A purchasing association of municipalities needs a robotic lawn mower for schools, cemeteries and housing estates, where crews can't mow often enough and petrol machines disturb people. It works alone inside a buried boundary wire, returns to its dock and charges itself. The association buys by framework tender: the cheapest mower that passes wins, and municipal workshops service it with ordinary hand tools.

The lawns have dips, ramps and banks. All wheels must stay on the ground, and the cut must follow it. One worker carries the mower between sites. Children come near, so IEC 60335-2-107 applies: lifting the mower, tilting it or pressing stop must stop the blade.

Two things are given. The battery pack in the workshops' stores is 25.9 V, 10.35 Ah, 132 x 58 x 70 mm. The dock has two sprung contacts, 86 and 111 mm above the ground, on a tongue 50 mm wide that stands out 60 mm; it gives up to 29.4 V and 8 A. The mower may arrive 15 mm off to either side.

| Need | Target |
|---|---|
| Yearly number | 4,000 |
| Price without dock | at most 1,900 euro |
| Width, also when turning | at most 550 mm |
| Length, handle in any position | at most 800 mm |
| Height, mowing or docked | at most 380 mm |
| Mass | at most 18 kg |
| Pull on the carrying handle | 160 N |
| Cutting width | at least 220 mm |
| Cutting height, set by the mower | 25 to 55 mm |
| Blade speed | 2,800 rpm |
| Travel on the level | at least 25 m/min |
| Slope | 40% |
| Twist of the ground between front and rear wheels | 10 degrees |
| Run time at 69 W mean draw | 3 h 45 min |
| Water | IPX5 |
| Blade stopped within | 2 s |
| Level 12 mm finger probe | never reaches the blade |

## Design

**Thrust for a 40% bank**

At the 18 kg limit the mower weighs 177 N. A 40% slope takes 177 x 0.37 = 66 N, and rolling in grass about 16 N more, so I need 82 N. Two gear motors of 5 N m on 230 mm tyres give 2 x 5 / 0.115 = 87 N. Driving all four wheels would improve grip, but it adds two gear motors and their seals to the price. So two wheels drive and steer, and two casters run in front. At 260 degrees a second the mower travels 31 m/min.

Each drive shaft is 15 mm thick, with a ball bearing close behind the wheel. Half of a 15.8 kg mower on one wheel is 78 N, 27.5 mm outside that bearing. With 80 N sideways at the ground as well, the shaft sees (78 x 27.5 + 80 x 115) / 331 = 34 MPa.

**Ground that twists**

On a rigid frame, 10 degrees of twist over a caster track of 332 mm lifts one caster by 332 x tan 10 = 59 mm. A rocking caster beam would keep the wheels down, but the blade would then lean with the drive axle. Two thirds of the way to the casters, its edge would be about 14 mm off the ground's line. If the blade leans with the casters, the error is about 8 mm. So I split the mower into two bodies that roll against each other about the line of travel, 13 degrees each way. The joint needs no motor.

It is a stainless tube, 30 mm outside and 24 mm inside, welded into a 4 mm plate on the rear body. It turns in two plastic bushes in a die-cast housing on the front body. Held level by its rear body, the mower hangs a front body of about 6.7 kg (an estimate) from this tube: 66 N x 186 mm / 1,560 mm³ = 8 MPa. Rubber pads meet notches in the plate at the ends of the roll.

**One blade, raised without tilting**

A 250 mm blade fits between drive wheels and casters within the length limit. At 2,800 rpm and 0.4 N m it takes 117 W, so a 3,000 rpm motor can turn it directly. A belt would need two more bearings and would have to rise with the blade.

At full load the motor draws 25.9 V x 6.5 A = 168 W, so about 50 W become heat. That settles its housing: a die-cast aluminium cup whose floor meets the outside air. The blade's guard lies under it and keeps off much of the wind, so the motor's temperature is to be tested.

To change the height I could move the wheels or the blade. Moving the wheels means moving two casters and a drive axle together. I move the blade, its motor and the cup on two guide rods, from 20 to 65 mm. Weight is about 27 N and the two rubber bellows pull about 35 N (estimates), against 100 N from a Tr8 x 2 screw. Its lead angle is 5 degrees and greased brass grips up to about 6, so friction should hold the height without a brake; under the blade's vibration that is to be tested.

If a root takes the peak thrust of 2 x 10 / 0.115 = 174 N at the blade, the rods see 174 x 189 / (2 x 94) = 175 MPa where they enter the cup; 303 steel yields at 190 or more. Six ribs round the cup, with 0.8 to 1.4 mm of play, catch it on a harder knock.

The moving unit carries its own lid, a pod on top. It reaches 335 mm at the highest cut, inside the height limit. The radio sits up there too.

**Fingers, feet and the moving blade**

A fixed fence low enough for the lowest cut would flatten long grass before the blade reached it. So a dish with 37 teeth rides on the motor cup and always ends 3 mm below the blade. The teeth leave gaps of about 11 mm, less than the 12 mm probe. Behind them a closed skirt keeps off a hand put down between the bodies. Toothed side guards keep feet away.

Each caster stem drops 5 mm when the front is lifted, and its magnet leaves a Hall sensor. A reed switch senses the handle leaving its seat. It shares one loop with the stop button; when the loop opens, a latch cuts off the motor bridges and shorts the blade motor, without software. Against tipping, an acceleration sensor sits on the front board, which leans with the blade. It has to stay quiet on a 40% bank with the full twist, 22 + 10 = 32 degrees, so the controller stops the blade at 35. Up to that limit someone can lift the rear 310 x 0.574 = 178 mm with the blade running, as the caster wheels stand 310 mm ahead of the drive axle. So before release the rear body needs a lift sensor of its own. How the drive wheels, which are mounted rigidly, can show that they have lost their load is to be worked out, and the model has no such sensor yet.

**Docking backward, carrying by hand**

Contacts at the nose would take 8 A through the body joint and compete with the bumper for space. At the rear they lie close to the battery. Two brass strips, 74 mm wide, stand at the back of a bay 84 mm wide, which gives the 50 mm tongue 17 mm on each side.

A pull of 160 N is the weight of 16.3 kg, so the handle limits the mass more tightly than the 18 kg does. The handle lies upright in the rear cover, pulls up 33 mm and swings out on two 4 mm pins. The pins stand 40 mm behind the screwed joint of the rear panel, so each lower screw takes about 160 x 40 / (2 x 23.5) = 136 N. A jerk can double the 160 N, and if rods that were only pressed in slipped out of the grip, the mower would fall on someone's feet. So a 3 mm steel pin crosses each rod and its leg of the grip, in a hole drilled through both after pressing. Should both rods slip, each pin puts 160 N on 3 x 5 mm of plastic, or 11 MPa. Before release the handle must hold 2 x 160 = 320 N, which puts 272 N on each lower screw.

**Keeping water out of two bodies**

Each body is a moulded tub with 4 mm walls, in PA6-GF30 for stiff screw bosses and bearing seats. Foam closes the seams, and O-rings close the four flanged ports. Screws that pass a sealed wall have sealing washers, thread lock or flange sealant, or lie under the pod's taped panel, and a membrane vent in each body lets it breathe. Visible covers are ASA, which stands sunlight.

At 4,000 a year moulds pay for the shells, and they ask for draft, even walls and few slides. The gear flanges, the joint's housing and the motor cup are die-cast in A380 and bored. Flat metal parts are laser-cut, since a press tool for each would burden the price. Rods, stems and metal hubs are turned.

Motors, gears, battery, display, radio, switches, bearings and seals are bought.

**Leads, assembly and service**

Four cables, 3 to 6 mm thick, cross the joint through its 24 mm bore, where a slit rubber insert seals them. Those to the blade unit hang in a loop that unrolls as it rises.

The drives, battery and main board go into the rear tub first. The bodies are then joined. The lift is built on the bench and lowered into the open front, and the cables are drawn through plugs first. Covers follow, then the fenders and wheels, and the blade goes on last. A workshop changes the blade from below: four M5 screws and fresh thread lock, with no sealed body opened. The battery comes out after twelve cross-head screws.

**Check against the brief**

- Width: met. 425 mm over the fenders, and 480 mm with both casters turned outward.
- Length: met. 629 mm with the handle stowed, 699 mm with it level.
- Height: met, 335 mm at the highest cut. The display lid stands higher while it is open.
- Mass: met at 15.8 kg, to which the wheel brakes may add 0.5 kg.
- Handle: to be tested at 160 N and then at 320 N, above all the pressed and pinned joint between rods and grip. The mower itself weighs 155 N without wheel brakes.
- Cutting width and height: met, 250 mm and 20 to 65 mm.
- Blade speed: met at 24 V, where the motor gives 3,000 rpm. Below 24 x 2,800 / 3,000 = 22.4 V, late in the charge, it is missed at full load, so the motor needs a faster winding.
- Travel: met, 31 m/min.
- Slope: thrust is met, as 16.3 kg takes 160 x 0.37 + 15 = 74 N of 87 N. Grip on wet grass is to be tested; it must exceed 74 / 149 = 0.5, as the casters carry part of these 149 N, or the tyres need deeper lugs. Standing on it switched off is missed, for want of brakes.
- Twist: met, 13 degrees.
- Run time: the pack holds 268 Wh, which is 3.9 h at 69 W. Once age or cold takes 4% of that, 3 h 45 min is missed; whether an aged pack must reach it is to be asked of the association. The mean draw, wheel brakes included, is to be tested.
- Dock: met, 17 mm to each side and 8 mm up or down.
- Boundary wire: two coils sense it; staying inside and finding the dock are to be tested.
- IPX5: to be tested, above all at the caster stems, which may need seals besides those of their bearings.
- Blade stop: about 1 s expected, to be tested. Missed when only the rear is lifted.
- Finger probe: met by the gaps while the teeth stay straight. If a pushed probe spreads them, they must be thicker. The standard's foot test is still to be done.
- Yearly number: 4,000 / 250 = 16 a working day, met with one mould or die for each part. Assembly time is to be worked out.
- Price: not costed, which must be done before the tender. Two driven wheels, the unpowered joint and laser-cut flat parts serve it.

Some weak spots remain. The blade is open from below, a hazard until the rear lift sensor is in. The caster wheels cover the front cover's outermost screws and must be swivelled forward for service. A cable through the joint can be changed only with both bodies open.

The wheels have no parking brake, so a mower switched off on a bank may creep, with children near. Before release each drive needs a brake that holds 66 x 0.115 / 2 = 3.8 N m at the wheel without current; its price, mass, room and draw are to be worked out, and the pair may weigh 16.3 - 15.8 = 0.5 kg at most, for the handle's sake. The model doesn't have these brakes yet.

design.py (build123d, millimetres) builds the pieces and their assembly, and ends with product, the parts list, where each made piece names the folder of its shop programs. Its other words: bodies: what moves as one, the first standing still; joins: how the copies of a body hold; joints: a tree, each at 0 in the pose drawn; after: joints that move first; holds_by: the pair that keeps a setting, or hand, or load; lifted: off the floor for this move; stops: copies that meet at the end of a range; couples: gears, screws, belts and cables; rolls: how it runs on the floor; springs: their two ends; cables: drawn only; order: each copy with the way it comes from, and how far; show: about six seconds of the product at work; along: threaded on before the wire is fixed; yearly: how many are made in a year; spec: the ratings, loads, sizes and flows of such a product; turn: leaves its place by turning; drives: what moves each axis; tools: tool points with their payload; unit: two parts of one bought reducer or screw. Part 1 of 4:

FILE: design.py
"""Articulated robotic lawn mower: x to its right, y forward, origin on the ground under the drive axle."""

import functools
import math

from build123d import *


# Outlines are lists of corners (x, y, radius), anticlockwise; a half outline is the right side, from the rear forward.
WALL, SKIN, HULL = 3, 2.5, 4
DRAFT, LEAD_IN = 1.5, 0.5
PRESS, BUSH_PRESS = 0.2, 0.08  # of a bearing in a moulded seat, of a bush in a reamed one
BARB, STRETCH = 0.4, 0.02  # of the soft caps
CLIP_GROOVE_D, CLIP_GROOVE_W = 7, 1  # for clips DIN 6799 7
MAGNET_D, MAGNET_H, MAGNET_POCKET = 5, 3, 5.1
PILOT, CLEAR, BOSS, SCREW_WELL = 3.3, 4.6, 8.4, 9.5  # for tapping screws 4.2
SMALL_PILOT, SMALL_CLEAR, SMALL_BOSS = 2.3, 3.3, 6  # for tapping screws 2.9
BOSS_DEPTH = 14
RIM_T = 4  # sealing flanges of tub and chassis
GROOVE_W, FOAM_T, FOAM_SQUEEZED = 3, 3, 2  # sponge, under the tub's lid and the covers
SEAL_WASHER_T = 1  # bonded seals under the screws that pass a sealed wall

# Drive wheels; their own z runs outward from the middle of the rim
AXLE_Z = 115
WHEEL_X = 181
TYRE_R, TREAD_R, BAND_R, TYRE_IN, TYRE_OUT = 115, 105, 97, -34, 28
TREAD_MID, TREAD_RIB_W, TREAD_RIB_H = (TYRE_IN + TYRE_OUT) / 2, 4, 1
POCKETS, POCKET_W, POCKET_END, POCKET_END_R = 18, 28, 4, 7  # two staggered rows, either side of the middle rib
DRUM_R, DRUM_END = 88, -29
DISH_R, DISH_FLOOR_R, DISH_Z = 67, 62, 9
BEAD_Z, BEAD_T, BEAD_R, BEAD_SQUEEZE = 20, 5, 71, 0.5  # the tyre's side wall, clamped between rim and ring
RING_SEAT = BEAD_Z + BEAD_T - BEAD_SQUEEZE
RING_R, RING_T, RING_SCREWS, RING_SCREW_R = 90, 3, 8, 79
HEX, HEX_END, HEX_TOP, HUB_BOSS_D = 12, -13, DISH_Z - 1, 31  # wheel seat
HUB_D, HUB_END, HUB_GROOVE_D, HUB_GROOVE = 24, -18, 21, (-4, -1)  # the metal hub that the rim is moulded over
HUB_CAP_D, HUB_CAP_Z, CAP_SEAT_D = 40, DISH_Z + 11, 35

# Fenders; their own z halves the arc
FENDER_LEAN, FENDER_HALF = 31, 59
FENDER_X, FENDER_EDGE_X, FENDER_R, FENDER_LIP_R = 138, 143, 127, 116  # the inner edge steps out beyond the straps
FENDER_SECTION = [(120, 20, 1), (221, 20, 1), (212, 118.5, 3), (189, 127, 100), (151, 127, 100), (120, 116, 1)]  # x, radius
FENDER_CORNERS, FENDER_CORNER_X = ((22, 42), (20, 44)), 212.5  # inner and outer radius, in front and behind
STRAP_ANGLE, STRAP_W, STRAP_H, STRAP_END = 28, 15, 2.5, 198
FENDER_WALL_R, FENDER_WALL_HALF, FENDER_WINDOW, FENDER_WINDOW_HALF = 121.5, 32, (84, 108), 17  # the inner wall and its window: radii, degrees
FENDER_HUB_R, FENDER_SCREWS = 50, [(a * 36, b * 20) for a in (1, -1) for b in (1, -1)]  # on the gear flange

# Wheel drives; their own z runs outward from the gear's face
GEAR_X = 134
GEAR_D, GEAR_L, DRIVE_MOTOR_L, GEAR_PCD, GEAR_SHAFT_D = 42, 52, 58, 36, 15
FLANGE_L, FLANGE_W, FLANGE_T, FLANGE_PCD, FLANGE_BOSS_H = 86, 58, 4, 64, 5
FLANGE_SPIGOT_D, FLANGE_NOSE_D, FLANGE_NOSE_L, FLANGE_SEAT_D, FLANGE_SEAT_Z = 48.6, 28, 27, 24, 14
OUTPUT_L = WHEEL_X + HEX_TOP - GEAR_X
PORT_D, ORING_CORD, ORING_SEAT = 49, 2, 1.6

# Rear tub and its lid
TUB_X, TUB_REAR, TUB_FRONT, TUB_FLOOR, TUB_TOP = 116, -100, 37, 62, 153
TUB = [(TUB_X, TUB_REAR, 10), (TUB_X, TUB_FRONT, 8)]
TUB_FLANGE = [(TUB_X + 6, TUB_REAR - 13, 12), (TUB_X + 6, TUB_FRONT + 13, 12)]
TUB_SCREWS = [(s * x, y) for s in (1, -1) for x, y in ((104, TUB_FRONT + 7.5), (66, TUB_FRONT + 7.5), (104, TUB_REAR - 7.5), (36, TUB_REAR - 7.5))]
DOME_Z, DOME_KNEE, DOME_REAR_Z, DOME_CORNER, DOME_EDGE = 197, -48, 171, 13, 4.5
LID_GROMMET, LID_VENT = (70, -30), (-70, -30)
LID_CABLES = {"left rain": 1.6, "stop": 3, "display": 4, "minus": 3, "plus": 3, "handle": 2, "power": 2, "right rain": 1.6}  # round the grommet: diameters
LID_CABLE_PCD = 12
BATTERY = (132, 58, 70)
BATTERY_Y, BATTERY_PAD = -53, (112, 40, 4)
CARRIER, CARRIER_Z, CARRIER_T = (216, 86), 138, 3
CARRIER_POSTS = [(s * 101, y) for s in (1, -1) for y in (-82, -36)]
BOARD_W, BOARD_L, BOARD_T, BOARD_Y, STANDOFF_H = 186, 84, 1.6, -48, 8
BOARD_HOLES = [(x, y) for x in (-88, 0, 88) for y in (-37, 37)]
BOARD_Z, PLUG_H = CARRIER_Z + STANDOFF_H, 22
SOCKETS = {"right drive": (58, 30), "left drive": (-70, 30), "blade": (-30, 33), "blade sensors": (13, 37), "lift": (31, 37), "front": (21, -36), "radio": (-12, -36), "battery": (84, 16),
           "charge": (43, -11), "display": (-26, -35), "stop": (-40, -35), "handle": (-50, -36), "power": (62, -37), "rain": (-66, -36)}

# Rear cover
ARCH = [(66, 234), (32, 243), (0, 246), (-37, 242), (-69, 228), (-93, 209), (-113, 188.5), (-130, 177.5), (-150, 171.5), (-176, 168.5)]  # y, z
ARCH_CROWN = (150, 8)  # it falls so much at that x
COVER_FOOT_Z, COVER_TOP_Z, COVER_EDGE_R = 120, 255, 5
COVER_FOOT = [(0, -195, 300), (136, -134, 7), (137, -30, 600), (132, 57, 9)]
COVER_TOP = [(0, -174, 300), (131, -115, 7), (132, -30, 600), (127, 52, 9)]
SKIRT_Z = 129.5
SKIRT = [(-200, SKIRT_Z), (-72, SKIRT_Z), (-36, 151), (80, 167)]  # the cover's lower edge: y, z
COVER_BOSSES = [(s * 98, y, z) for s in (1, -1) for y, z in ((12, 221), (-72, 201))]
CONSOLE = [(0, -128, 200), (62, -117, 20), (62, 80, 5)]
CONSOLE_Z, CONSOLE_KNEE, CONSOLE_SLOPE = 236, -24, 30
DISPLAY_W, DISPLAY_L, DISPLAY_AT, SCREEN = 110, 82, 48, (95, 54)  # 4.3 inch
DISPLAY_RIM_W, DISPLAY_RIM_H = 1.8, 1.8
POWER_Y, POWER_Z, POWER_WELL_D, POWER_RING_D = -113, 179.5, 15, 18
DRAIN_W, DRAIN_DEPTH = 12, 2
STOP_TRAVEL, POWER_TRAVEL = 2, 1.5
STOP_Y, STOP_D, STOP_TOP, COLLAR_W, COLLAR_FRONT = 3, 37, 253, 53, 42
COLLAR_DRAIN_W, COLLAR_DRAIN_H, COLLAR_DRAIN_R = 6, 1.5, 16  # its hole lies under the stop cap
RAIN_PINS = [(-8, 34), (8, 34)]
TRIM_W, TRIM_T, TRIM_FRONT = 11.5, 2.2, 47
TRIM_STUDS = [(s * x, y) for s in (1, -1) for x, y in ((68, 36), (68, -29), (68, -90), (46, -124.5))]
LID_LIFT, LID_T, LID_FRONT, LID_OPEN = 2.4, 2.4, 37.5, 140.2  # fully open, it lies on the pod, which it meets sooner at a higher cut
LID_TAB = [(21, -137, 5), (29, -110, 1)]
HINGE_X, HINGE_Y, HINGE_Z, KNUCKLE_W, KNUCKLE_R, HINGE_PIN = 45, 42, 244, 14, 3.5, 3
BLOCK_W, BLOCK_T, BLOCK_SCREW_Y, BLOCK_PEG_Y = 30, 2.5, 18, 30

# Fascia, contacts and handle; depths are measured rearward from the axle
FASCIA_DEPTH, FASCIA_FOOT, FASCIA_TOP = 113, 75, 128.6  # its plate stands behind the tub's screws
CHEEK_W, CHEEK_FOOT, CHEEK_DEPTH = 25, 82, 161
FINS, FIN_X, FIN_PITCH, FIN_T = 7, 74, 9.5, 3
FIN_ARC_Y, FIN_ARC_R, FIN_LEAN = 134, 298, 4  # their edges run on from the rear wall of the cover
FIN_TIP_Z, FIN_WALL_Z, FIN_WALL_R = 81, 90, 286  # their feet are raked from the tips up to the wall behind them
FASCIA_SCREWS = [(s * (FIN_X + FIN_PITCH / 2), z) for s in (1, -1) for z in (102, 122)]  # deep in the first gaps
CONTACT_W, CONTACT_H, CONTACT_T, CONTACT_ZS, CONTACT_STUD_X = 74, 17, 1, (111, 86), 22  # at the back of the open bay between the cheeks
ROD_X, ROD_D, HANDLE_DEPTH, HANDLE_Z, HANDLE_LIFT = 55, 9, 153, 123.5, 33
HANDLE_L, GRIP_LEG, GRIP_BAR, GRIP_W, GRIP_T, GRIP_CORNER = 82, 42, 16, 16, 15, 7
HANDLE_POSE, HANDLE_SWING, GRIP_SEAM_X = 30, 115, 45
RECESS_Z = HANDLE_Z - HANDLE_LIFT + HANDLE_L - GRIP_BAR - 1  # floor of the step in which the handle lies
REED, REED_Y = (23, 14, 6), -149.5  # under the step
GRIP_MAGNET_X, GRIP_MAGNET_D, GRIP_MAGNET_H = 7, 6, 5  # it lies over one blade of the reed switch
ROD_TOP, GRIP_BORE = 74, 8.95  # the knurled ends are pressed into the grip
GRIP_PIN_D, GRIP_PIN_L, GRIP_PIN_Z = 3, 14, 52  # a pin through each leg holds its rod, should the press slip
ROD_END, ROD_END_R, ROD_SLOT_W = 5, 4, 4.1  # each rod is forked by a long slot, in which it slides and swings on its pin
CROSS_PIN_D, CROSS_PIN_L, PIN_SEAT = 4, 18, 4.2  # the pins lie in seats of the cheeks
KEEPER_DEPTH = HANDLE_DEPTH - ROD_END - 0.5  # ribs of the tub close the rods' channels and the pins' seats

# Body joint
ROLL = 13
PIVOT_D, PIVOT_BORE, PIVOT_PLATE_Y, PIVOT_PLATE_T = 30, 24, 48, 4
BUSH_D, BUSH_L, BUSH_FLANGE_D, BUSH_FLANGE_T = 34, 20, 42, 2
HOUSING_REAR, HOUSING_FRONT, HOUSING_FACE, HOUSING_WAIST, HOUSING_D = 54.2, 102, 64, 78, 42
CIRCLIP_Y, CIRCLIP_D, CIRCLIP_W = HOUSING_FRONT + BUSH_FLANGE_T + 1.2, 28.6, 1.6  # groove for a circlip DIN 471 30
PIVOT_START, PIVOT_END, PIVOT_JOURNAL = PIVOT_PLATE_Y + 1.5, 110, PIVOT_D - 0.08  # TIG-welded from behind, inside the plate's bore
PAD_X, PAD_D, PAD_PIN_D, PAD_L = 44, 14, 8, 13
PIVOT_CABLES = {"blade": (4, -4, 6), "lift": (2, 6, 4), "radio": (-4, 5, 3), "front": (-5, -4, 5)}  # x, height over the axis, diameter
HARNESS_SEAL_L, SEAL_LIP = 12, 1
V_RING_D, V_RING_FITTED, V_RING_PRESS, V_RING_STRETCH = 51, 7, 0.3, 0.7  # V-ring VA-40 on the housing; its lip runs on the plate

# Front chassis and cover
NOSE = [(75, 72, 16), (78, 284, 55), (200, 294, 38), (200, 368, 42), (60, 400, 24), (44, 413, 20)]
SEAM_Z, WING_FLOOR, SUMP_FLOOR, SUMP_END = 148, 113, 85, 258
CHASSIS_INSET, NOSE_GASKET_INSET = 2.5, 2
WING_TOP = [(50, 195), (170, 199), (270, 198), (346, 194), (436, 185)]  # y, z
WING_CROWN = (210, 9)
CREASE_H, CREASE_STEP = 12, 0.8  # the wall steps in under its upper edge
HUMP = [(60, 78, 12), (61, 374, 44)]
HUMP_Z, HUMP_KNEE, HUMP_NOSE = 222, 288, (386, 203)
EMBLEM_Y, EMBLEM_D = 324, 56
NOSE_SCREWS = [(s * x, y, z) for s in (1, -1) for x, y, z in ((40, 96, 191), (38, 282, 191), (126, 358, 173), (66, 376, 173), (150, 309, 173))]
FRONT_BOARD, FRONT_BOARD_Y, FRONT_BOARD_Z = (90, 40), 382, 125
FRONT_BOARD_HOLES = [(x, y) for x in (-40, 40) for y in (-15, 15)]
FRONT_SOCKETS = {"main": (0, -14), "right lift": (28, -14), "left lift": (-28, -14), "home": (-14, 13), "right coil": (39, 0), "left coil": (-39, 0)}
COILS = [(96, 338), (-96, 338)]
COIL_D, COIL_H = 11, 14
HALL_BOARD, HALL_HOLE_X, HALL_Z, HOME_Z = (32, 22), 11.5, 173, 97.5
HALL_SOCKET_Y = 11
FRONT_VENT = (0, 342)

# Blade guards
DECK_ARC_X, DECK_ARC_Y, DECK_ARC_R = -196, 222, 400
DECK = [(-10, 30, 16), (176, 30, 16), (206.5, 200, DECK_ARC_R), (201, 276, 20), (120, 312, 20), (-10, 312, 16)]
GUARD_TRIM = [(48, 92, 3), (128, 92, 6), (144, 124, 10), (230, 124, 5), (230, 330, 5), (80, 330, 5), (80, 282, 10), (48, 250, 3)]
GUARD_FOOT, COMB_Z, COMB_PITCH, GUARD_HOLE = 38, 75, 3, 4.4
GRILLE_Y, GRILLE_R, GRILLE_Z, GRILLE_PITCH = 180, 140, 147, 4
GUARD_SCREWS = [(57, 106, SUMP_FLOOR), (57, 240, SUMP_FLOOR), (94, 298, WING_FLOOR)]
CASTER_ARCH, CASTER_ARCH_Z = [(112, 256, 6), (240, 256, 6), (240, 340, 6), (60, 340, 6), (60, 298, 6)], 101  # it keeps 82 from the stem; the tyre sweeps 74

# Front comb; it rides on the motor cup, and its own z runs up from the blade's underside
TEETH, TOOTH_PITCH, TOOTH_R, TOOTH_W, TOOTH_T, TOOTH_TIP = 37, 6, 130, 6, 3, -3  # grass passes between them and a 12 mm finger doesn't
COMB_HALF, COMB_RIBS, COMB_RIB_PITCH, COMB_RIB_TOP = 113, 15, 22, 14  # degrees; the ribs pass the guards' screws at the highest cut
COMB_HUB_R, COMB_HUB_Z, COMB_WEB_R, COMB_WEB_Z, COMB_RIM_R, COMB_RIM_Z = 33, 23, 108, 10, 126, 26
COMB_BORE, COMB_PCD, COMB_THREAD_L = 30, 48, 8.2
COMB_R, COMB_SKIRT_T, KEY_WINDOW, KEY_WINDOW_Y = TOOTH_R + TOOTH_W + 1, 2.4, (10, 10), -33.2  # the window lets a key reach the hub's set screw

# Bumper
BUMPER = [(192, 409, 6), (192, 436, 8), (0, 479, 600), (-192, 436, 8), (-192, 409, 6), (-40, 439, 200), (40, 439, 200)]
BUMPER_FOOT, BUMPER_TOP = 117, 157
LINK_X, LINK_Z, LINK_H = 164, 121, 20
SIDE_LINK, MID_LINK = (386, 427), (423, 450)  # y of the posts on chassis and bumper
LINK_POST_D, LINK_EYE_D = 8.4, 14
NUB, NUB_D, NUB_Z = (180, 424), 7, 110
BUMP_X, BUMP_Z, BUMP_NOSE_Y, BUMP_NOSE_W = 30, 130, 417, 22  # two low noses carry magnets up to the chassis, on which they stop after 7 mm
BUMP_MAGNET_D, BUMP_MAGNET_T, BUMP_SENSOR_Y = 15, 5, 400  # 14 mT at each sensor, 37 mT when pushed in

# Blade and lift
BLADE_Y, BLADE_D, BLADE_T, CUT_Z, CUT_RANGE = 200, 250, 2, 25, (20, 65)
BLADE_TIP_W, BLADE_WAIST, BLADE_PCD, BLADE_SPIGOT, BEVEL, LAND = 22, 46, 32, 16, 22, 0.2
BLADE_HUB_D, BLADE_HUB_H, HUB_FLANGE_T, HUB_NECK_D, HUB_WEB, SET_SCREW_Z, BLADE_HOLE = 44, 18, 8, 24, 2, 13, 5.5
BLADE_MOTOR_D, BLADE_MOTOR_L, BLADE_MOTOR_PCD, BLADE_SHAFT_D = 57, 115, 44, 10
CUP_Z, CUP_FLOOR, CUP_D, CUP_DRAFT, CUP_STEP, CUP_TOP, CUP_SCREW = 58, 4, 66, 0.75, 1.5, 244, 30
BLADE_PILOT_D, BLADE_SEAL_D, BLADE_SEAL_W = 20, 22, 7
WELL_D, WELL_TOP, WELL_RIBS, WELL_RIB_R = 75, 117, 6, 34.6  # the ribs catch the cup when the blade is knocked
GAITER_TOP, GAITER_R, GAITER_ROOT_R, GAITER_FOLDS, GAITER_T = 181, 47, 37.5, 8, 1.2
CUFF_H, CUFF_T, CUFF_STRETCH, CUFF_SQUEEZE, EAR_CLAMP_W, EAR_CLAMP_T = 10, 2, 0.15, 0.25, 7, 0.6  # each cuff lies under an ear clamp
LIFT_Y, GUIDE_X, GUIDE_D, GUIDE_BUSH_D, GUIDE_Z, GUIDE_TOP, NUT_Z = 139, 27, 10, 12, 155, 208, 201
GUIDE_POSTS = [(s * x, y) for s in (1, -1) for x, y in ((46, 122), (52, 160))]
LIFT_MOTOR_D, LIFT_MOTOR_L, LEAD, LEAD_SCREW_L = 25, 43, 2, 100
CABLE_BAY, CUP_CABLE = (31, 159), (0, 196)  # where the leads pass the cup, and leave it

# Pod
BELLOWS = [(52, 115, 18), (52, 253, 18)]
FOLDS, FOLD_DEPTH, FOLD_T = 5, 10.5, 1  # 105 mm of rubber in the folds, which span 58 at the highest cut
END_T, END_SQUEEZED, CLAMP_T, CLAMP_INSETS, CLAMP_GAP = 1.2, 1, 3, (1, 9.2), 0.4  # each end lies under two half frames
CLAMP_SCREWS = [(x, s * y) for s in (1, -1) for x, y in ((12, 64), (46.5, 27))]  # in one half, from the middle of the bellows
POD_Z, POD_SKIRT = 249, 238
POD = [(58, 82, 18), (58, 264, 20)]
POD_SHOULDER, POD_CROWN = [(70, 265), (160, 272), (275, 262)], (70, 1)
POD_SLOPE_FOOT, POD_SLOPE_TOP = [(55, 85, 18), (55, 250, 20)], [(33, 112, 12), (33, 228, 14)]
POD_SLOPE_Z = (262, 299)
POD_ROOF, POD_ROOF_CROWN = [(90, 289), (165, 295), (250, 288)], (70, 4)
POD_PANEL, PANEL_T = [(34, 108, 11), (34, 228, 13)], 1.8
POD_SCREWS, POD_SCREW_Z = [(20, 117), (-20, 117), (0, 219)], 265
POD_GASKET_INSET, POD_GASKET_W, POD_LIP_T = 7, 3, 1.6
POD_WINDOW = [(14, 125, 13), (14, 149, 2), (40, 149, 6), (40, 168, 6), (2, 210, 8), (-10, 200, 6), (-10, 168, 3), (-40, 168, 6), (-40, 149, 6), (-14, 149, 2), (-14, 125, 13)]  # lift motor and laid leads come up through it
RADIO, RADIO_AT = (28, 48, 12), (-28, 196)

# Casters; their own origin lies on the ground under the stem
CASTER_X, CASTER_Y, TRAIL, CASTER_R, CASTER_W, CASTER_DROP = 166, 338, 28, 45, 44, 5
CASTER_RIM_R = 36
STEM_D, STEM_TOP, UPPER_BEARING_Z = 8, 167, 148
ARM_T, ARM_W, ARM_Z, ARM_X, ARM_BEND = 4, 20, 103, 28, 12
B608 = (8, 12.5, 22, 7)  # bore, inner ring, outside, width
STEM_TIP, STEM_COLLAR_D, STEM_JOURNAL, STEM_CLIP_Z = ARM_Z - 10.5, 12, STEM_D - 0.04, UPPER_BEARING_Z + B608[3] + CASTER_DROP
B6802 = (GEAR_SHAFT_D, 17.9, FLANGE_SEAT_D, 5)


def tan(degrees):
    return math.tan(math.radians(degrees))


def polar(r, degrees, x=0, y=0):
    return x + r * math.cos(math.radians(degrees)), y + r * math.sin(math.radians(degrees))


def circle_of(d, count, start=45, x=0, y=0):
    return [polar(d / 2, start + 360 / count * k, x, y) for k in range(count)]


def both(half):
    """The whole of a symmetric outline."""
    return [*half, *[(-x, y, r) for x, y, r in reversed(half) if x]]


def rect(w, l, r, x=0, y=0):
    return [(x + a * w / 2, y + b * l / 2, r) for a, b in ((1, -1), (1, 1), (-1, 1), (-1, -1))]


def drawn_in(corners, inset, z=0):
    """Each corner of an outline that is drawn in by inset: its point and radius, the ways into it and out of it, and its turn."""
    for before, here, after in zip(corners[-1:] + corners[:-1], corners, corners[1:] + corners[:1]):
        p = Vector(*here[:2], z)
        a, b = (p - Vector(*before[:2], z)).normalized(), (Vector(*after[:2], z) - p).normalized()
        turn, na, nb = math.atan2(a.cross(b).Z, a.dot(b)), Vector(-a.Y, a.X), Vector(-b.Y, b.X)
        yield p + (na + nb) * (inset / (1 + na.dot(nb))), max(here[2] - math.copysign(1, turn) * inset, 0.4), a, b, turn


def outline(corners, inset=0, z=0):
    """A face at height z through rounded corners, drawn in by inset."""
    arcs = []
    for p, r, a, b, turn in drawn_in(corners, inset, z):
        run = r * math.tan(abs(turn) / 2)
        centre = p - a * run + Vector(-a.Y, a.X) * math.copysign(r, turn)
        arcs.append((p - a * run, centre + (p - centre).normalized() * r, p + b * run))
    edges = [e for arc, then in zip(arcs, arcs[1:] + arcs[:1]) for e in (Edge.make_three_point_arc(*arc), Edge.make_line(arc[2], then[0]))]
    return Face(Wire(edges))


def drafted(corners, z0, z1, inset=0, draft=DRAFT):
    """An outline extruded from z0 to z1, narrowing by its draft."""
    with BuildPart() as solid:
        loft([outline(corners, inset, z0), outline(corners, inset + abs(z1 - z0) * tan(draft), z1)], ruled=True)
    return solid.part


def post(x, y, z0, z1, d, draft=0.6):
    """A round boss or cored hole from its root z0 to its end z1, where it is d across."""
    plane = Plane((x, y, z0), x_dir=(1, 0, 0), z_dir=(0, 0, z1 - z0))
    if not draft:
        return Solid.make_cylinder(d / 2, abs(z1 - z0), plane)
    return Solid.make_cone(d / 2 + abs(z1 - z0) * tan(draft), d / 2, abs(z1 - z0), plane)


def pin(x, y, z0, z1, d):
    return post(x, y, z0, z1, d, 0)


def pilot(x, y, z0, z1, d=PILOT):
    """A cored hole for a tapping screw, d across at its mouth z0."""
    return post(x, y, z0, z1, d - 2 * abs(z1 - z0) * tan(0.52), 0.52)


def block(x0, x1, y0, y1, z0, z1):
    return Solid.make_box(x1 - x0, y1 - y0, z1 - z0, Plane((x0, y0, z0)))


def turned(*profile):
    """A profile (radius, z) revolved about z."""
    with BuildPart() as solid:
        with BuildSketch(Plane.XZ):
            with BuildLine():
                Polyline(*profile, close=True)
            make_face()
        revolve(axis=Axis.Z)
    return solid.part


def tube(bore, d, z0, z1):
    return turned((bore / 2, z0), (d / 2, z0), (d / 2, z1), (bore / 2, z1))


def across(profile, inset=0, half=260):
    """A side view (y, z, radius) extruded across the mower."""
    with BuildPart() as solid:
        extrude(Plane.YZ * outline(profile, inset, -half), amount=2 * half, dir=(1, 0, 0))
    return solid.part


@functools.cache
def vault(profile, crown, lift=0):
    """All that lies under a doubly curved roof: its middle line (y, z), its fall to the sides, and an offset."""
    line, sections = Edge.make_spline([Vector(0, y, z) for y, z in profile]), []
    for x, offset in ((-crown[0], lift - crown[1]), (0, lift), (crown[0], lift - crown[1])):
        ways = [(line @ (k / 16), line % (k / 16)) for k in range(17)]
        points = [p + Vector(x, 0, 0) + Vector(0, -t.Z, t.Y) * math.copysign(offset, offset * t.Y) for p, t in ways]
        feet = [points[-1], Vector(x, points[-1].Y, 100), Vector(x, points[0].Y, 100), points[0]]
        sections.append(Face(Wire([Edge.make_spline(points, parameters=list(range(17))), *(Edge.make_line(a, b) for a, b in zip(feet, feet[1:]))])))
    with BuildPart() as solid:
        loft(sections)
    return solid.part


def roof_edges(part):
    return max(part.faces(), key=lambda f: f.area * f.normal_at().Z).edges()


def rings_at(part, z):
    return part.edges().filter_by(GeomType.CIRCLE).filter_by_position(Axis.Z, z - 0.01, z + 0.01)


def arch(lift=0):
    return vault(tuple(ARCH), ARCH_CROWN, lift)


def pod_roof(lift=0):
    return vault(tuple(POD_ROOF), POD_ROOF_CROWN, lift)


def height_on(roof, x, y):
    return max(p.Z for p, _ in roof.find_intersection_points(Axis((x, y, 0), (0, 0, 1))))


REARWARD = Plane.XZ  # x, height, depth behind the axle
FORWARD = Plane((0, 0, AXLE_Z), x_dir=(1, 0, 0), z_dir=(0, 1, 0))  # along the body joint
OUTWARD = [Plane((0, 0, AXLE_Z), x_dir=(0, s, 0), z_dir=(s, 0, 0)) for s in (1, -1)]  # along the axle, right and left
ON_CONSOLE = Pos(0, CONSOLE_KNEE, CONSOLE_Z) * Rot(CONSOLE_SLOPE, 0, 0) * Pos(0, -DISPLAY_AT, 0)
FLANGE_HOLES = circle_of(FLANGE_PCD, 4)
FLOOR_RIBS = [rect(2.2, 80, 0.5, 22, 314), rect(2.2, 80, 0.5, -22, 314), rect(270, 2.2, 0.5, 0, 316)]  # under the wings
LID_WAYS = dict(zip(LID_CABLES, circle_of(LID_CABLE_PCD, len(LID_CABLES), 90)))
CUP_SCREWS, GUIDES = [(s * CUP_SCREW, BLADE_Y + CUP_SCREW) for s in (1, -1)], [(s * GUIDE_X, LIFT_Y) for s in (1, -1)]
POD_FLOOR, BELLOWS_Y = POD_Z + HULL, sum(y for _, y, _ in BELLOWS) / 2
BELLOWS_SCREWS = [(s * x, BELLOWS_Y + y) for s in (1, -1) for x, y in CLAMP_SCREWS]
COMB_SCREWS, COMB_SEAT_Z = circle_of(COMB_PCD, 4, 0, y=BLADE_Y), CUT_Z + COMB_HUB_Z
CASTERS = [(CASTER_X, CASTER_Y), (-CASTER_X, CASTER_Y)]
LINKS = [(LINK_X, *SIDE_LINK), (-LINK_X, *SIDE_LINK), (0, *MID_LINK)]


# ---------------------------------------------------------------- rear cover and controls


def under_skirt():
    return across([(SKIRT[0][0], 0, 1), (SKIRT[-1][0], 0, 1), *[(y, z, 20) for y, z in SKIRT[:0:-1]], (*SKIRT[0], 1)])


@functools.cache
def rear_cover_body(t):
    """The rear cover as a solid, t inside its skin."""
    slope_end = (-160, CONSOLE_Z - (160 + CONSOLE_KNEE) * tan(CONSOLE_SLOPE), 1)
    over_floor = across([slope_end, (CONSOLE_KNEE, CONSOLE_Z, 10), (100, CONSOLE_Z, 1), (100, 275, 1), (-160, 275, 1)], -t)
    recess_y, recess_x = -HANDLE_DEPTH + GRIP_T / 2 + 1.5, ROD_X + GRIP_W / 2 + 2
    with BuildPart() as body:
        loft([outline(both(COVER_FOOT), t, COVER_FOOT_Z), outline(both(COVER_TOP), t, COVER_TOP_Z)], ruled=True)
        add(arch(-t), mode=Mode.INTERSECT)
        fillet(roof_edges(body.part), COVER_EDGE_R - t)
        add(drafted(both(CONSOLE), 165, COVER_TOP_Z, -t, -0.6) & over_floor, mode=Mode.SUBTRACT)
        add(post(0, POWER_Y, 205, POWER_Z - t, POWER_WELL_D + 2 * t, 1), mode=Mode.SUBTRACT)
        add(drafted(rect(DRAIN_W, 28, 1, 0, recess_y + 9), 160, 190, -t, -2) - arch(-t - DRAIN_DEPTH), mode=Mode.SUBTRACT)  # drains the console
        # The handle lies in a step of the rear edge, its legs in two grooves
        add(drafted(rect(2 * recess_x, 40, 3, 0, recess_y - 20), RECESS_Z - t, 195, -t - 0.6, -1), mode=Mode.SUBTRACT)
        add([drafted(rect(GRIP_W + 6, 40, 2, s * (ROD_X - 2), recess_y - 20.6), 115, 165, -t, -0.6) for s in (1, -1)], mode=Mode.SUBTRACT)
    return body.part


def display_window(margin=0):
    length = (DISPLAY_L - 14) * math.cos(math.radians(CONSOLE_SLOPE))
    return drafted(rect(DISPLAY_W - 10, length, 3, 0, ON_CONSOLE.position.Y), 180, CONSOLE_Z, -margin, 0)


def console_rims():
    """The raised rims round display and power button, upright for the mould."""
    slope = math.radians(CONSOLE_SLOPE)
    seat = rect(DISPLAY_W + 1, DISPLAY_L * math.cos(slope) + 2, 4.5, 0, ON_CONSOLE.position.Y - 0.5)
    frame = drafted(seat, 180, CONSOLE_Z + 2, -DISPLAY_RIM_W - 0.3, 0.6) - drafted(seat, 180, CONSOLE_Z + 2, 0.1, -0.6)
    ring = post(0, POWER_Y, 175, 195, POWER_RING_D) - post(0, POWER_Y, 205, POWER_Z, POWER_WELL_D, 1)
    return [rim & ON_CONSOLE * block(-70, 70, -80, 50, -1, height) for rim, height in ((frame, DISPLAY_RIM_H), (ring, DISPLAY_RIM_H / 2))]


def make_rear_cover():
    floor = CONSOLE_Z - WALL
    with BuildPart() as cover:
        add(rear_cover_body(0))
        add(console_rims())
        add(under_skirt(), mode=Mode.SUBTRACT)
        add(rear_cover_body(WALL), mode=Mode.SUBTRACT)
        add([post(x, y, COVER_TOP_Z, z, BOSS) & arch(-WALL / 2) for x, y, z in COVER_BOSSES])
        add([pilot(x, y, z, height_on(arch(-WALL), x, y) - 1) for x, y, z in COVER_BOSSES], mode=Mode.SUBTRACT)
        add([post(s * HINGE_X, BLOCK_SCREW_Y, floor + 1, floor - 6, SMALL_BOSS) for s in (1, -1)])
        add([pin(s * HINGE_X, y, floor - 7, CONSOLE_Z + 1, d) for s in (1, -1) for y, d in ((BLOCK_SCREW_Y, SMALL_PILOT), (BLOCK_PEG_Y, 4.3))], mode=Mode.SUBTRACT)
        add([pin(x, y, 165, COVER_TOP_Z, 3.3) for x, y in TRIM_STUDS + RAIN_PINS], mode=Mode.SUBTRACT)
        add([display_window(), pin(0, STOP_Y, floor - 1, CONSOLE_Z + 1, 19.3), pin(0, POWER_Y, 165, POWER_Z + 1, 12.3)], mode=Mode.SUBTRACT)
    return cover.part


def make_trim():
    with BuildPart() as trim:
        add(drafted(both(CONSOLE), 165, COVER_TOP_Z, -TRIM_W, 0))
        add([drafted(both(CONSOLE), 165, COVER_TOP_Z, -1, 0), block(-100, 100, TRIM_FRONT, 100, 155, 265)], mode=Mode.SUBTRACT)
        add(arch(TRIM_T), mode=Mode.INTERSECT)
        add(arch(0.1), mode=Mode.SUBTRACT)
        for x, y in TRIM_STUDS:  # a domed head, and a locating peg under it
            top, normal = max(arch(TRIM_T).find_intersection_points(Axis((x, y, 0), (0, 0, 1))), key=lambda hit: hit[0].Z)
            add(Solid.make_sphere(4.5, Plane(top - normal * 3.5, z_dir=normal), angle1=40))
            add(post(x, y, top.Z - 1.2, top.Z - 8.5, 2.9))
    return trim.part


def make_display_lid():
    notch = [(COLLAR_W / 2 - 2, STOP_Y - COLLAR_W / 2 + 2, COLLAR_W / 2 - 2.5), (COLLAR_W / 2 - 2, 80, 1)]
    with BuildPart() as lid:
        add(drafted(both(CONSOLE), 165, COVER_TOP_Z, -0.5, 0))
        add(drafted(both(LID_TAB), 165, COVER_TOP_Z, 0, 0))
        add([drafted(both(notch), 165, COVER_TOP_Z, 0, 0), block(-100, 100, LID_FRONT, 100, 155, 265)], mode=Mode.SUBTRACT)
        add(arch(LID_LIFT + LID_T), mode=Mode.INTERSECT)
        grips = Compound([drafted(rect(1.8, 11, 0.8, 4.4 * k, -129), 170, 200, 0, 0) for k in range(-4, 5)])
        add(grips & arch(LID_LIFT + LID_T + 1))
        add(arch(LID_LIFT), mode=Mode.SUBTRACT)
        for s in (1, -1):  # knuckles
            x0, x1 = s * HINGE_X - KNUCKLE_W / 2, s * HINGE_X + KNUCKLE_W / 2
            add(block(x0, x1, LID_FRONT - 3, HINGE_Y, HINGE_Z - LID_T / 2, HINGE_Z + LID_T / 2))
            add(Plane.YZ * pin(HINGE_Y, HINGE_Z, x0, x1, 2 * KNUCKLE_R))
            add(Plane.YZ * pin(HINGE_Y, HINGE_Z, x0, x1, HINGE_PIN + 0.3), mode=Mode.SUBTRACT)
    return lid.part


def make_hinge_block():
    """Its origin lies on the console, under the hinge's axis."""
    axis_z, ear_x = HINGE_Z - CONSOLE_Z, KNUCKLE_W / 2 + 2.2
    with BuildPart() as hinge:
        add(drafted(rect(BLOCK_W, 40, 5, 0, -13), 0, BLOCK_T))
        for s in (1, -1):
            add(drafted(rect(3.6, 2 * KNUCKLE_R + 0.4, 0.5, s * ear_x), BLOCK_T, axis_z + KNUCKLE_R, 0, 1) & across([(-6, 0, 1), (6, 0, 1), (3.3, axis_z + KNUCKLE_R - 0.1, 3), (-3.3, axis_z + KNUCKLE_R - 0.1, 3)]))
        add(pin(0, BLOCK_PEG_Y - HINGE_Y, 0, -2.5, 4))
        add([pin(0, BLOCK_SCREW_Y - HINGE_Y, 0, BLOCK_T, SMALL_CLEAR), Plane.YZ * pin(0, axis_z, -20, 20, HINGE_PIN - 0.05)], mode=Mode.SUBTRACT)
    return hinge.part


def collar_drain():
    """A groove in the collar's underside, which takes rain from inside its ring to the console's slope."""
    return drafted(rect(COLLAR_DRAIN_W, 16, 1, 0, -COLLAR_DRAIN_R - 5), 0, COLLAR_DRAIN_H, 0, 3)


def make_stop_collar():
    """Its origin lies on the console, under the button."""
    with BuildPart() as collar:
        add(drafted(both([(COLLAR_W / 2, -COLLAR_W / 2, COLLAR_W / 2 - 0.5), (COLLAR_W / 2, COLLAR_FRONT - STOP_Y, 3)]), 0, WALL))
        add(turned((STOP_D / 2 + 1.5, WALL), (STOP_D / 2 + 4, WALL), (STOP_D / 2 + 3.5, 9), (STOP_D / 2 + 1.8, 9)))
        with Locations(*[(*polar(COLLAR_W / 2 - 2.2, a), WALL) for a in range(-200, 21, 10)]):
            Cone(1, 0.5, 0.6, align=(Align.CENTER, Align.CENTER, Align.MIN))
        add([pin(0, 0, 0, WALL, 19.3), *[pin(x, y - STOP_Y, 0, WALL, 3.3) for x, y in RAIN_PINS]], mode=Mode.SUBTRACT)
        add([collar_drain(), post(0, -COLLAR_DRAIN_R, WALL, COLLAR_DRAIN_H, COLLAR_DRAIN_W - 1, 3)], mode=Mode.SUBTRACT)
    return collar.part


def make_stop_cap():
    """Its origin lies on top."""
    r = STOP_D / 2
    with BuildPart() as cap:
        add(turned((0, 0), (0, -10), (r, -10), (r - 0.3, -1)))
        fillet(cap.edges().filter_by(GeomType.CIRCLE).sort_by(Axis.Z)[-1], 2.5)
        add(turned((0, -2.4), (7, -2.4), (7.08, -10), (8.8, -10), (8.95, -2.6), (r - 2.6, -3.2), (r - 2.3, -10), (r - 2.3, -11), (0, -11)), mode=Mode.SUBTRACT)
        fillet(rings_at(cap.part, -2.6) + rings_at(cap.part, -3.2), 1.2)
    return cap.part


# ---------------------------------------------------------------- fascia and handle


def cheeks(t):
    """The two hollow posts in which the handle's rods slide."""
    height = FASCIA_TOP - CHEEK_FOOT
    return [REARWARD * drafted(rect(CHEEK_W, height, 4, s * ROD_X, CHEEK_FOOT + height / 2), CHEEK_DEPTH - t, FASCIA_DEPTH + 1 - t / 2, t, -0.55) for s in (1, -1)]


def rod_slits():
    """They run through the top of each cheek, and widen forward for the mould."""
    hang = math.radians(HANDLE_SWING - 90)
    drop = (CHEEK_DEPTH - HANDLE_DEPTH) * math.tan(hang) + ROD_D / 2 / math.cos(hang)  # the sill stops the swing
    return [REARWARD * drafted(rect(ROD_D + 0.6, 20, 0.5, s * ROD_X, HANDLE_Z - drop - 0.05 + 10), CHEEK_DEPTH, FASCIA_DEPTH - 1, 0, -3) for s in (1, -1)]


def fin_arc(r, foot_r=None):
    """All that lies within an upright arc of the rear wall."""
    return Pos(0, FIN_ARC_Y) * Rot(0, 0, 90) * turned((0, FIN_TIP_Z), (foot_r or r, FIN_TIP_Z), (r, FASCIA_TOP + 1), (0, FASCIA_TOP + 1))


def under_fins(lift=0):
    """The room under the raked feet of the fins and their wall, on both sides."""
    tip, slope = FIN_ARC_R - FIN_LEAN - 1.2, tan(3.5)
    rake = Pos(0, FIN_ARC_Y, lift) * Rot(0, 0, 90) * turned((200, 40), (tip + 30, 40), (tip, FIN_TIP_Z), (FIN_WALL_R, FIN_WALL_Z), (200, FIN_WALL_Z + (FIN_WALL_R - 200) * slope))
    inner = FIN_X - FIN_T / 2 - 0.5
    return [rake & REARWARD * drafted(rect(100, 100, 1, s * (inner + 50), 70), CHEEK_DEPTH, FASCIA_DEPTH - 1, 0, -3) for s in (1, -1)]


def fin_boxes(t):
    """The hollow blocks whose curved rear walls carry the fins."""
    width, middle = (FINS - 2) * FIN_PITCH + FIN_T - 0.8, FIN_X + FINS * FIN_PITCH / 2
    boxes = [REARWARD * drafted(rect(width, 60, 2, s * middle, FASCIA_TOP - 30.5), 145, FASCIA_DEPTH + 1 - t / 2, t, -0.55) for s in (1, -1)]
    return [box & fin_arc(FIN_WALL_R - t) for box in boxes]


def make_fascia():
    height, inside = FASCIA_TOP - FASCIA_FOOT, CHEEK_DEPTH - WALL
    middle, last_fin = FASCIA_FOOT + height / 2, FIN_X + (FINS - 1) * FIN_PITCH
    fin = both([(0.5, FIN_TIP_Z - 0.5, 0.4), (FIN_T / 2, FIN_WALL_Z, 10), (FIN_T / 2, FASCIA_TOP - 1, 1)])  # pointed at its foot
    with BuildPart() as fascia:
        add([REARWARD * Pos(s * (FIN_X + k * FIN_PITCH), 0) * drafted(fin, 157 - 3.6 * k, FASCIA_DEPTH + 1, 0, -0.52) for s in (1, -1) for k in range(FINS)])
        add(fin_arc(FIN_ARC_R, FIN_ARC_R - FIN_LEAN), mode=Mode.INTERSECT)
        add(fin_boxes(0))
        gaps = [block(x - FIN_PITCH / 2, x + FIN_PITCH / 2, -CHEEK_DEPTH, -FASCIA_DEPTH - 1, FIN_TIP_Z, FASCIA_TOP) for x, _ in FASCIA_SCREWS[::2]]
        add([gap & floor & fin_arc(FIN_WALL_R) for gap, floor in zip(gaps, under_fins(WALL))])  # floors of the screws' pockets
        add(REARWARD * drafted(rect(2 * last_fin + FIN_T + 2, height + 0.6, 1, 0, middle + 0.3), FASCIA_DEPTH, FASCIA_DEPTH + WALL, 0, 0))
        add(REARWARD * drafted(rect(2 * ROD_X - CHEEK_W + 3, 2.2, 0.5, 0, FASCIA_TOP - 1.6), inside, FASCIA_DEPTH + 1, 0, -0.55))  # roof over the contacts
        add(cheeks(0))
        add([*cheeks(WALL), *fin_boxes(WALL), *under_fins()], mode=Mode.SUBTRACT)
        for s in (1, -1):  # each pin lies on a shelf under the cheek's top, against two ribs
            add(REARWARD * drafted(rect(CHEEK_W - WALL, 2.2, 0.5, s * ROD_X, HANDLE_Z - PIN_SEAT / 2 - 1.1), inside + 1, HANDLE_DEPTH - CROSS_PIN_D, 0, 0.6))
            add([REARWARD * drafted(rect(1.8, PIN_SEAT + 2, 0.5, s * ROD_X + side * (CROSS_PIN_L / 2 - 1.8), HANDLE_Z), inside + 1, HANDLE_DEPTH + PIN_SEAT / 2) for side in (1, -1)])
        add(rod_slits(), mode=Mode.SUBTRACT)
        add([REARWARD * pin(x, z, FASCIA_DEPTH, FASCIA_DEPTH + WALL, SMALL_CLEAR) for x, z in FASCIA_SCREWS], mode=Mode.SUBTRACT)
        add([REARWARD * pin(s * CONTACT_STUD_X, z, FASCIA_DEPTH, FASCIA_DEPTH + WALL, 3.5) for s in (1, -1) for z in CONTACT_ZS], mode=Mode.SUBTRACT)
    return fascia.part


def make_contact_strip():
    with BuildPart() as strip:
        with BuildSketch():
            RectangleRounded(CONTACT_W, CONTACT_H, 3)
            with GridLocations(2 * CONTACT_STUD_X, 0, 2, 1):
                Circle(1.5, mode=Mode.SUBTRACT)
        extrude(amount=CONTACT_T)
    return strip.part


def make_handle_rod():
    """Its origin lies at the lower end of its slot, on the cross pin."""
    with BuildPart() as rod:
        add(pin(0, 0, -ROD_END, ROD_TOP, ROD_D))
        chamfer(rod.edges().sort_by(Axis.Z)[-1], LEAD_IN)
        fillet(rod.edges().sort_by(Axis.Z)[0], ROD_END_R)
        with BuildSketch(Plane.YZ):
            with Locations((0, HANDLE_LIFT / 2)):
                SlotCenterToCenter(HANDLE_LIFT, ROD_SLOT_W, rotation=90)
        extrude(amount=ROD_D, both=True, mode=Mode.SUBTRACT)
        add(Plane.YZ * pin(0, GRIP_PIN_Z, -ROD_D, ROD_D, GRIP_PIN_D), mode=Mode.SUBTRACT)  # drilled together with the grip
    return rod.part


def moulded_grip():
    """Its origin lies between the cross pins; the rods' holes are cored."""
    foot, under, inner = HANDLE_L - GRIP_LEG, HANDLE_L - GRIP_BAR, ROD_X - GRIP_W / 2
    pitch = (2 * inner + 1) / 3  # of the three pockets under the bar
    with BuildPart() as grip:
        add(drafted(rect(2 * ROD_X + GRIP_W, GRIP_T, 4), under, HANDLE_L, 0, 1))
        fillet(roof_edges(grip.part), 2.5)
        under_seams = drafted(rect(2 * ROD_X, GRIP_T - 1, 1), under, HANDLE_L - 0.8, 0, 1)
        add([drafted(rect(1.4, GRIP_T + 2, 0.5, s * GRIP_SEAM_X), HANDLE_L + 1, under, 0, 0.55) - under_seams for s in (1, -1)], mode=Mode.SUBTRACT)
        hand_room = REARWARD * drafted(rect(2 * inner, 2 * GRIP_LEG, GRIP_CORNER, 0, under - GRIP_LEG), -GRIP_T, GRIP_T, 0, 0)
        add(drafted(rect(2 * ROD_X, GRIP_T - 0.4, 1), under, under - GRIP_CORNER + 1, 0, 1) - hand_room)  # rounds the corners for the hand
        add([drafted(rect(GRIP_W, GRIP_T, 4, s * ROD_X), under, foot, 0, 0.6) for s in (1, -1)])
        add([drafted(rect(pitch - 2, GRIP_T - 5.4, 1, k * pitch), under - GRIP_CORNER, HANDLE_L - WALL, 0, 0.6) for k in (-1, 0, 1)], mode=Mode.SUBTRACT)
        add([post(s * ROD_X, 0, foot, HANDLE_L - WALL, GRIP_BORE - 1.1, 0.52) for s in (1, -1)], mode=Mode.SUBTRACT)
        add(post(GRIP_MAGNET_X, 0, HANDLE_L - WALL + 1, under, GRIP_MAGNET_D + 4.4))
        add([post(GRIP_MAGNET_X, 0, under, under + GRIP_MAGNET_H, GRIP_MAGNET_D + 0.05), post(GRIP_MAGNET_X, 0, under, HANDLE_L - WALL, 4.4)], mode=Mode.SUBTRACT)
    return grip.part


def make_handle_grip():
    r, foot = GRIP_BORE / 2, HANDLE_L - GRIP_LEG
    with BuildPart() as grip:
        add(moulded_grip())
        with GridLocations(2 * ROD_X, 0, 2, 1):
            add(turned((0, foot), (r, foot), (r, ROD_TOP), (0, ROD_TOP + r * tan(31))), mode=Mode.SUBTRACT)
        add([Plane.YZ * pin(0, GRIP_PIN_Z, s * ROD_X - GRIP_W, s * ROD_X + GRIP_W, GRIP_PIN_D) for s in (1, -1)], mode=Mode.SUBTRACT)
    return grip.part


# ---------------------------------------------------------------- fenders and drive wheels


@functools.cache
def fender_body(t):
    with BuildPart() as body:
        revolve(Plane.XZ * outline(FENDER_SECTION, t), axis=Axis.X)
    return body.part


def fender_ends():
    """What is cut off ahead and behind, square to the shell."""
    step = -FENDER_WALL_R * math.sin(math.radians(FENDER_HALF - FENDER_WALL_HALF)) + 2
    ends = [[(100, step - 8, 1), (FENDER_EDGE_X, step + 1, 2), (FENDER_EDGE_X + 4, 0, inner), (FENDER_CORNER_X, 0, outer), (FENDER_CORNER_X + 3, -outer - 6, 1), (300, -outer - 6, 1), (300, 200, 1), (100, 200, 1)]
            for inner, outer in FENDER_CORNERS]
    front, rear = [Rot(-FENDER_HALF, 0, 0) * drafted(end, 45, 260, 0, 0) for end in ends]
    return [front, rear.mirror(Plane.XZ)]


def fender_plate_x(z):
    """The face of the fender's inner wall that looks at the wheel."""
    return FENDER_X + 2.8 + (z + FENDER_HUB_R) * tan(0.55)


def in_fender(y, z):
    """A place on the gear flange, in the fender's own y and z."""
    return tuple(Vector(y, z).rotate(Axis.Z, -FENDER_LEAN))[:2]

@functools.cache
def make_fender_right():
    strap_y, strap_w = FENDER_R * math.sin(math.radians(STRAP_ANGLE)), STRAP_W * math.cos(math.radians(STRAP_ANGLE))
    with BuildSketch() as window:
        Circle(FENDER_WINDOW[1])
        Circle(FENDER_WINDOW[0], mode=Mode.SUBTRACT)
        Polygon((0, 0), polar(200, 90 - FENDER_WINDOW_HALF), polar(200, 90 + FENDER_WINDOW_HALF), align=None, mode=Mode.INTERSECT)
        fillet(window.vertices(), 6)
    with BuildPart() as wall:  # a fan from strap to strap, on a hub that clears the drive's own screws
        with BuildSketch(Plane.YZ.offset(FENDER_X)):
            Circle(FENDER_WALL_R)
            Polygon((0, 0), polar(400, 90 - FENDER_WALL_HALF), polar(400, 90 + FENDER_WALL_HALF), align=None, mode=Mode.INTERSECT)
            add(window.sketch, mode=Mode.SUBTRACT)
            Circle(FENDER_HUB_R)
            Circle(GEAR_PCD / 2 + 5, mode=Mode.SUBTRACT)
            for places, d in ((FLANGE_HOLES, SCREW_WELL), (FENDER_SCREWS, CLEAR)):
                with Locations(*[in_fender(*place) for place in places]):
                    Circle(d / 2, mode=Mode.SUBTRACT)
        extrude(amount=6)
        split(bisect_by=Plane((fender_plate_x(0), 0, 0), z_dir=(1, 0, -tan(0.55))), keep=Keep.BOTTOM)
    with BuildPart() as fender:
        add(fender_body(0))
        add([drafted(rect(STRAP_END - 100, strap_w, strap_w / 2 - 0.5, (STRAP_END + 100) / 2, s * strap_y), 90, 125, 0, 0.6) & fender_body(-STRAP_H) for s in (1, -1)])
        add([drafted(rect(STRAP_END - 150, strap_w - 6, 2, (STRAP_END + 144) / 2, s * strap_y), 90, 125, 0, 0.6) & fender_body(0.3) for s in (1, -1)], mode=Mode.SUBTRACT)
        add([fender_body(SKIN), Plane.YZ * pin(0, 0, 100, 300, 2 * FENDER_LIP_R)], mode=Mode.SUBTRACT)
        add(block(FENDER_X, 300, -150, 150, 40, 150), mode=Mode.INTERSECT)
        add(fender_ends(), mode=Mode.SUBTRACT)
        add(wall.part)
    return fender.part


def make_fender_left():
    with BuildPart() as fender:
        add(make_fender_right())
        mirror(about=Plane.YZ, mode=Mode.REPLACE)
    return fender.part


def tread_face(r):
    """A face of the tread from side to side; it falls a little from the middle, for the mould."""
    return (r - 0.6, TYRE_IN), (r, TREAD_MID), (r - 0.6, TYRE_OUT)


def make_tyre():
    length = TYRE_OUT - TREAD_MID + 2
    mouth, end = POCKET_W / 2, POCKET_W / 2 - length * tan(3)
    pocket = Plane.YZ * drafted([(-end, POCKET_END, POCKET_END_R), (end, POCKET_END, POCKET_END_R), (mouth, length, 1), (-mouth, length, 1)], BAND_R, TYRE_R + 1, 0, 0)
    with BuildPart() as tread:
        add(turned((TREAD_R - 2, TYRE_OUT), (TREAD_R - 2, TYRE_IN), *tread_face(TYRE_R - TREAD_RIB_H)))
        with Locations((0, 0, TREAD_MID)):
            add(tube(2 * TREAD_R, 2 * TYRE_R, -TREAD_RIB_W / 2, TREAD_RIB_W / 2))
            with PolarLocations(0, POCKETS):
                add([pocket, Rot(180, 0, 0) * Rot(0, 0, 180 / POCKETS) * pocket], mode=Mode.SUBTRACT)
    with BuildPart() as tyre:
        add(turned((BEAD_R, BEAD_Z), (BAND_R - 2, BEAD_Z), (BAND_R, BEAD_Z - 2), (BAND_R + 0.6, TYRE_IN), *tread_face(TREAD_R),
                   (RING_R + 3, TYRE_OUT), (RING_R + 0.5, BEAD_Z + BEAD_T), (BEAD_R, BEAD_Z + BEAD_T)))
        add(tread.part)
        with PolarLocations(0, POCKETS):  # ribs that let the band flex on the drum; they stop short of the rim's gate
            add(block(DRUM_R, BAND_R + 2, -4, 4, DRUM_END + 5, BEAD_Z + 1))
        add([pin(x, y, BEAD_Z, TYRE_OUT, 6.4) for x, y in circle_of(2 * RING_SCREW_R, RING_SCREWS, 0)], mode=Mode.SUBTRACT)
    return tyre.part


def rim_body(t):
    """The rim's outer face, and all that lies behind it."""
    with BuildPart() as body:
        add(turned((0, DRUM_END - 1), (DRUM_R - t, DRUM_END - 1), (DRUM_R - 0.6 - t, BEAD_Z - t), (DISH_R - 1 + t, BEAD_Z - t), (DISH_FLOOR_R + t, DISH_Z + 4 - t / 2), (DISH_FLOOR_R - 4 + t / 2, DISH_Z - t), (0, DISH_Z - t)))
        fillet(rings_at(body.part, BEAD_Z - t), 3 - t * 0.4)
    return body.part


def hub_outside():
    (low, high), r = HUB_GROOVE, HUB_D / 2
    return turned((0, HUB_END), (r, HUB_END), (r, low), (HUB_GROOVE_D / 2, low), (HUB_GROOVE_D / 2, high), (r, high), (r, DISH_Z), (0, DISH_Z))


def make_wheel_hub():
    """Knurled outside. It centres on the round of the shaft, and is clamped on its shoulder."""
    r = GEAR_SHAFT_D / 2
    with BuildPart() as hub:
        add(hub_outside())
        add(turned((0, HUB_END), (r + LEAD_IN, HUB_END), (r, HUB_END + LEAD_IN), (r, HEX_END), (0, HEX_END)), mode=Mode.SUBTRACT)
        with BuildSketch(Plane.XY.offset(HEX_END)):
            RegularPolygon(HEX / 2, 6, major_radius=False)
        extrude(amount=DISH_Z - HEX_END, mode=Mode.SUBTRACT)
    return hub.part


def make_rim():
    holes = circle_of(2 * RING_SCREW_R, RING_SCREWS, 0)
    with BuildPart() as rim:
        add(rim_body(0))
        add([rim_body(HULL), block(-100, 100, -100, 100, DRUM_END - 2, DRUM_END)], mode=Mode.SUBTRACT)
        add(post(0, 0, DISH_Z - 2, HEX_END, HUB_BOSS_D))
        rib = drafted(rect(DRUM_R - 6, 2.4, 0.5, DRUM_R / 2 + 5.5), BEAD_Z, HEX_END + 2, 0, 0.6) & rim_body(HULL / 2)
        with PolarLocations(0, RING_SCREWS, 22.5):
            add(rib)
        add([post(x, y, BEAD_Z - 1, BEAD_Z - 9, SMALL_BOSS) for x, y in holes])
        add(turned((CAP_SEAT_D / 2 - 2.2, DISH_Z), (CAP_SEAT_D / 2, DISH_Z), (CAP_SEAT_D / 2, DISH_Z + 2.8), (CAP_SEAT_D / 2 - 0.5, DISH_Z + 5), (CAP_SEAT_D / 2 - 2, DISH_Z + 5)))
        add([hub_outside(), *[pin(x, y, BEAD_Z - 9, BEAD_Z, SMALL_PILOT) for x, y in holes]], mode=Mode.SUBTRACT)
    return rim.part


def make_tyre_ring():
    seat, holes = RING_SEAT, circle_of(2 * RING_SCREW_R, RING_SCREWS, 0)
    with BuildPart() as ring:
        add(turned((DISH_R - 0.6, BEAD_Z), (DISH_R + 2.6, BEAD_Z), (DISH_R + 3, seat), (RING_R, seat), (RING_R - 0.2, seat + RING_T), (DISH_R + 2.4, seat + RING_T), (DISH_R + 0.2, seat + 1)))
        add([post(x, y, seat + 1, BEAD_Z, SMALL_BOSS) for x, y in holes])
        add([pin(x, y, BEAD_Z, seat + RING_T, SMALL_CLEAR) for x, y in holes], mode=Mode.SUBTRACT)
    return ring.part


def make_hub_cap():
    r, seat = HUB_CAP_D / 2, CAP_SEAT_D / 2 * (1 - STRETCH)
    barb = [(seat, DISH_Z + 2.8), (seat, DISH_Z + 2.4), (seat - BARB, DISH_Z + 1.8), (seat, DISH_Z + 0.4), (seat, DISH_Z)]
    with BuildPart() as cap:
        add(turned((0, HUB_CAP_Z), (0, HUB_CAP_Z - 2), (seat - 1.5, HUB_CAP_Z - 2.6), *barb, (r, DISH_Z), (r - 1.6, HUB_CAP_Z - 1.6), (r - 3, HUB_CAP_Z - 0.4)))
    return cap.part


# ---------------------------------------------------------------- front cover, guards and bumper


@functools.cache
def front_cover_body(t):
    side_view = [(40, 155, 1), (HUMP_NOSE[0], 155, 1), (*HUMP_NOSE, 1), (HUMP_KNEE, HUMP_Z, 300), (40, HUMP_Z, 1)]
    with BuildPart() as hump:
        add(drafted(both(HUMP), 181, 230, t, 7))
        add(across(side_view, t), mode=Mode.INTERSECT)
        fillet([e for e in hump.edges() if e.bounding_box().min.Z > 195 and e.length > 1 and e.bounding_box().size.X < 108 - 2 * t], 4.5 - t)
    with BuildPart() as body:
        add(drafted(both(NOSE), SEAM_Z - t, 210, t - t * tan(2) if t else CREASE_STEP, 2))
        add(vault(tuple(WING_TOP), WING_CROWN, -t), mode=Mode.INTERSECT)
        fillet(roof_edges(body.part), 6 - t)
        if not t:
            add(drafted(both(NOSE), SEAM_Z, 210, 0, 2) & vault(tuple(WING_TOP), WING_CROWN, -CREASE_H))
        add(hump.part)
    return body.part
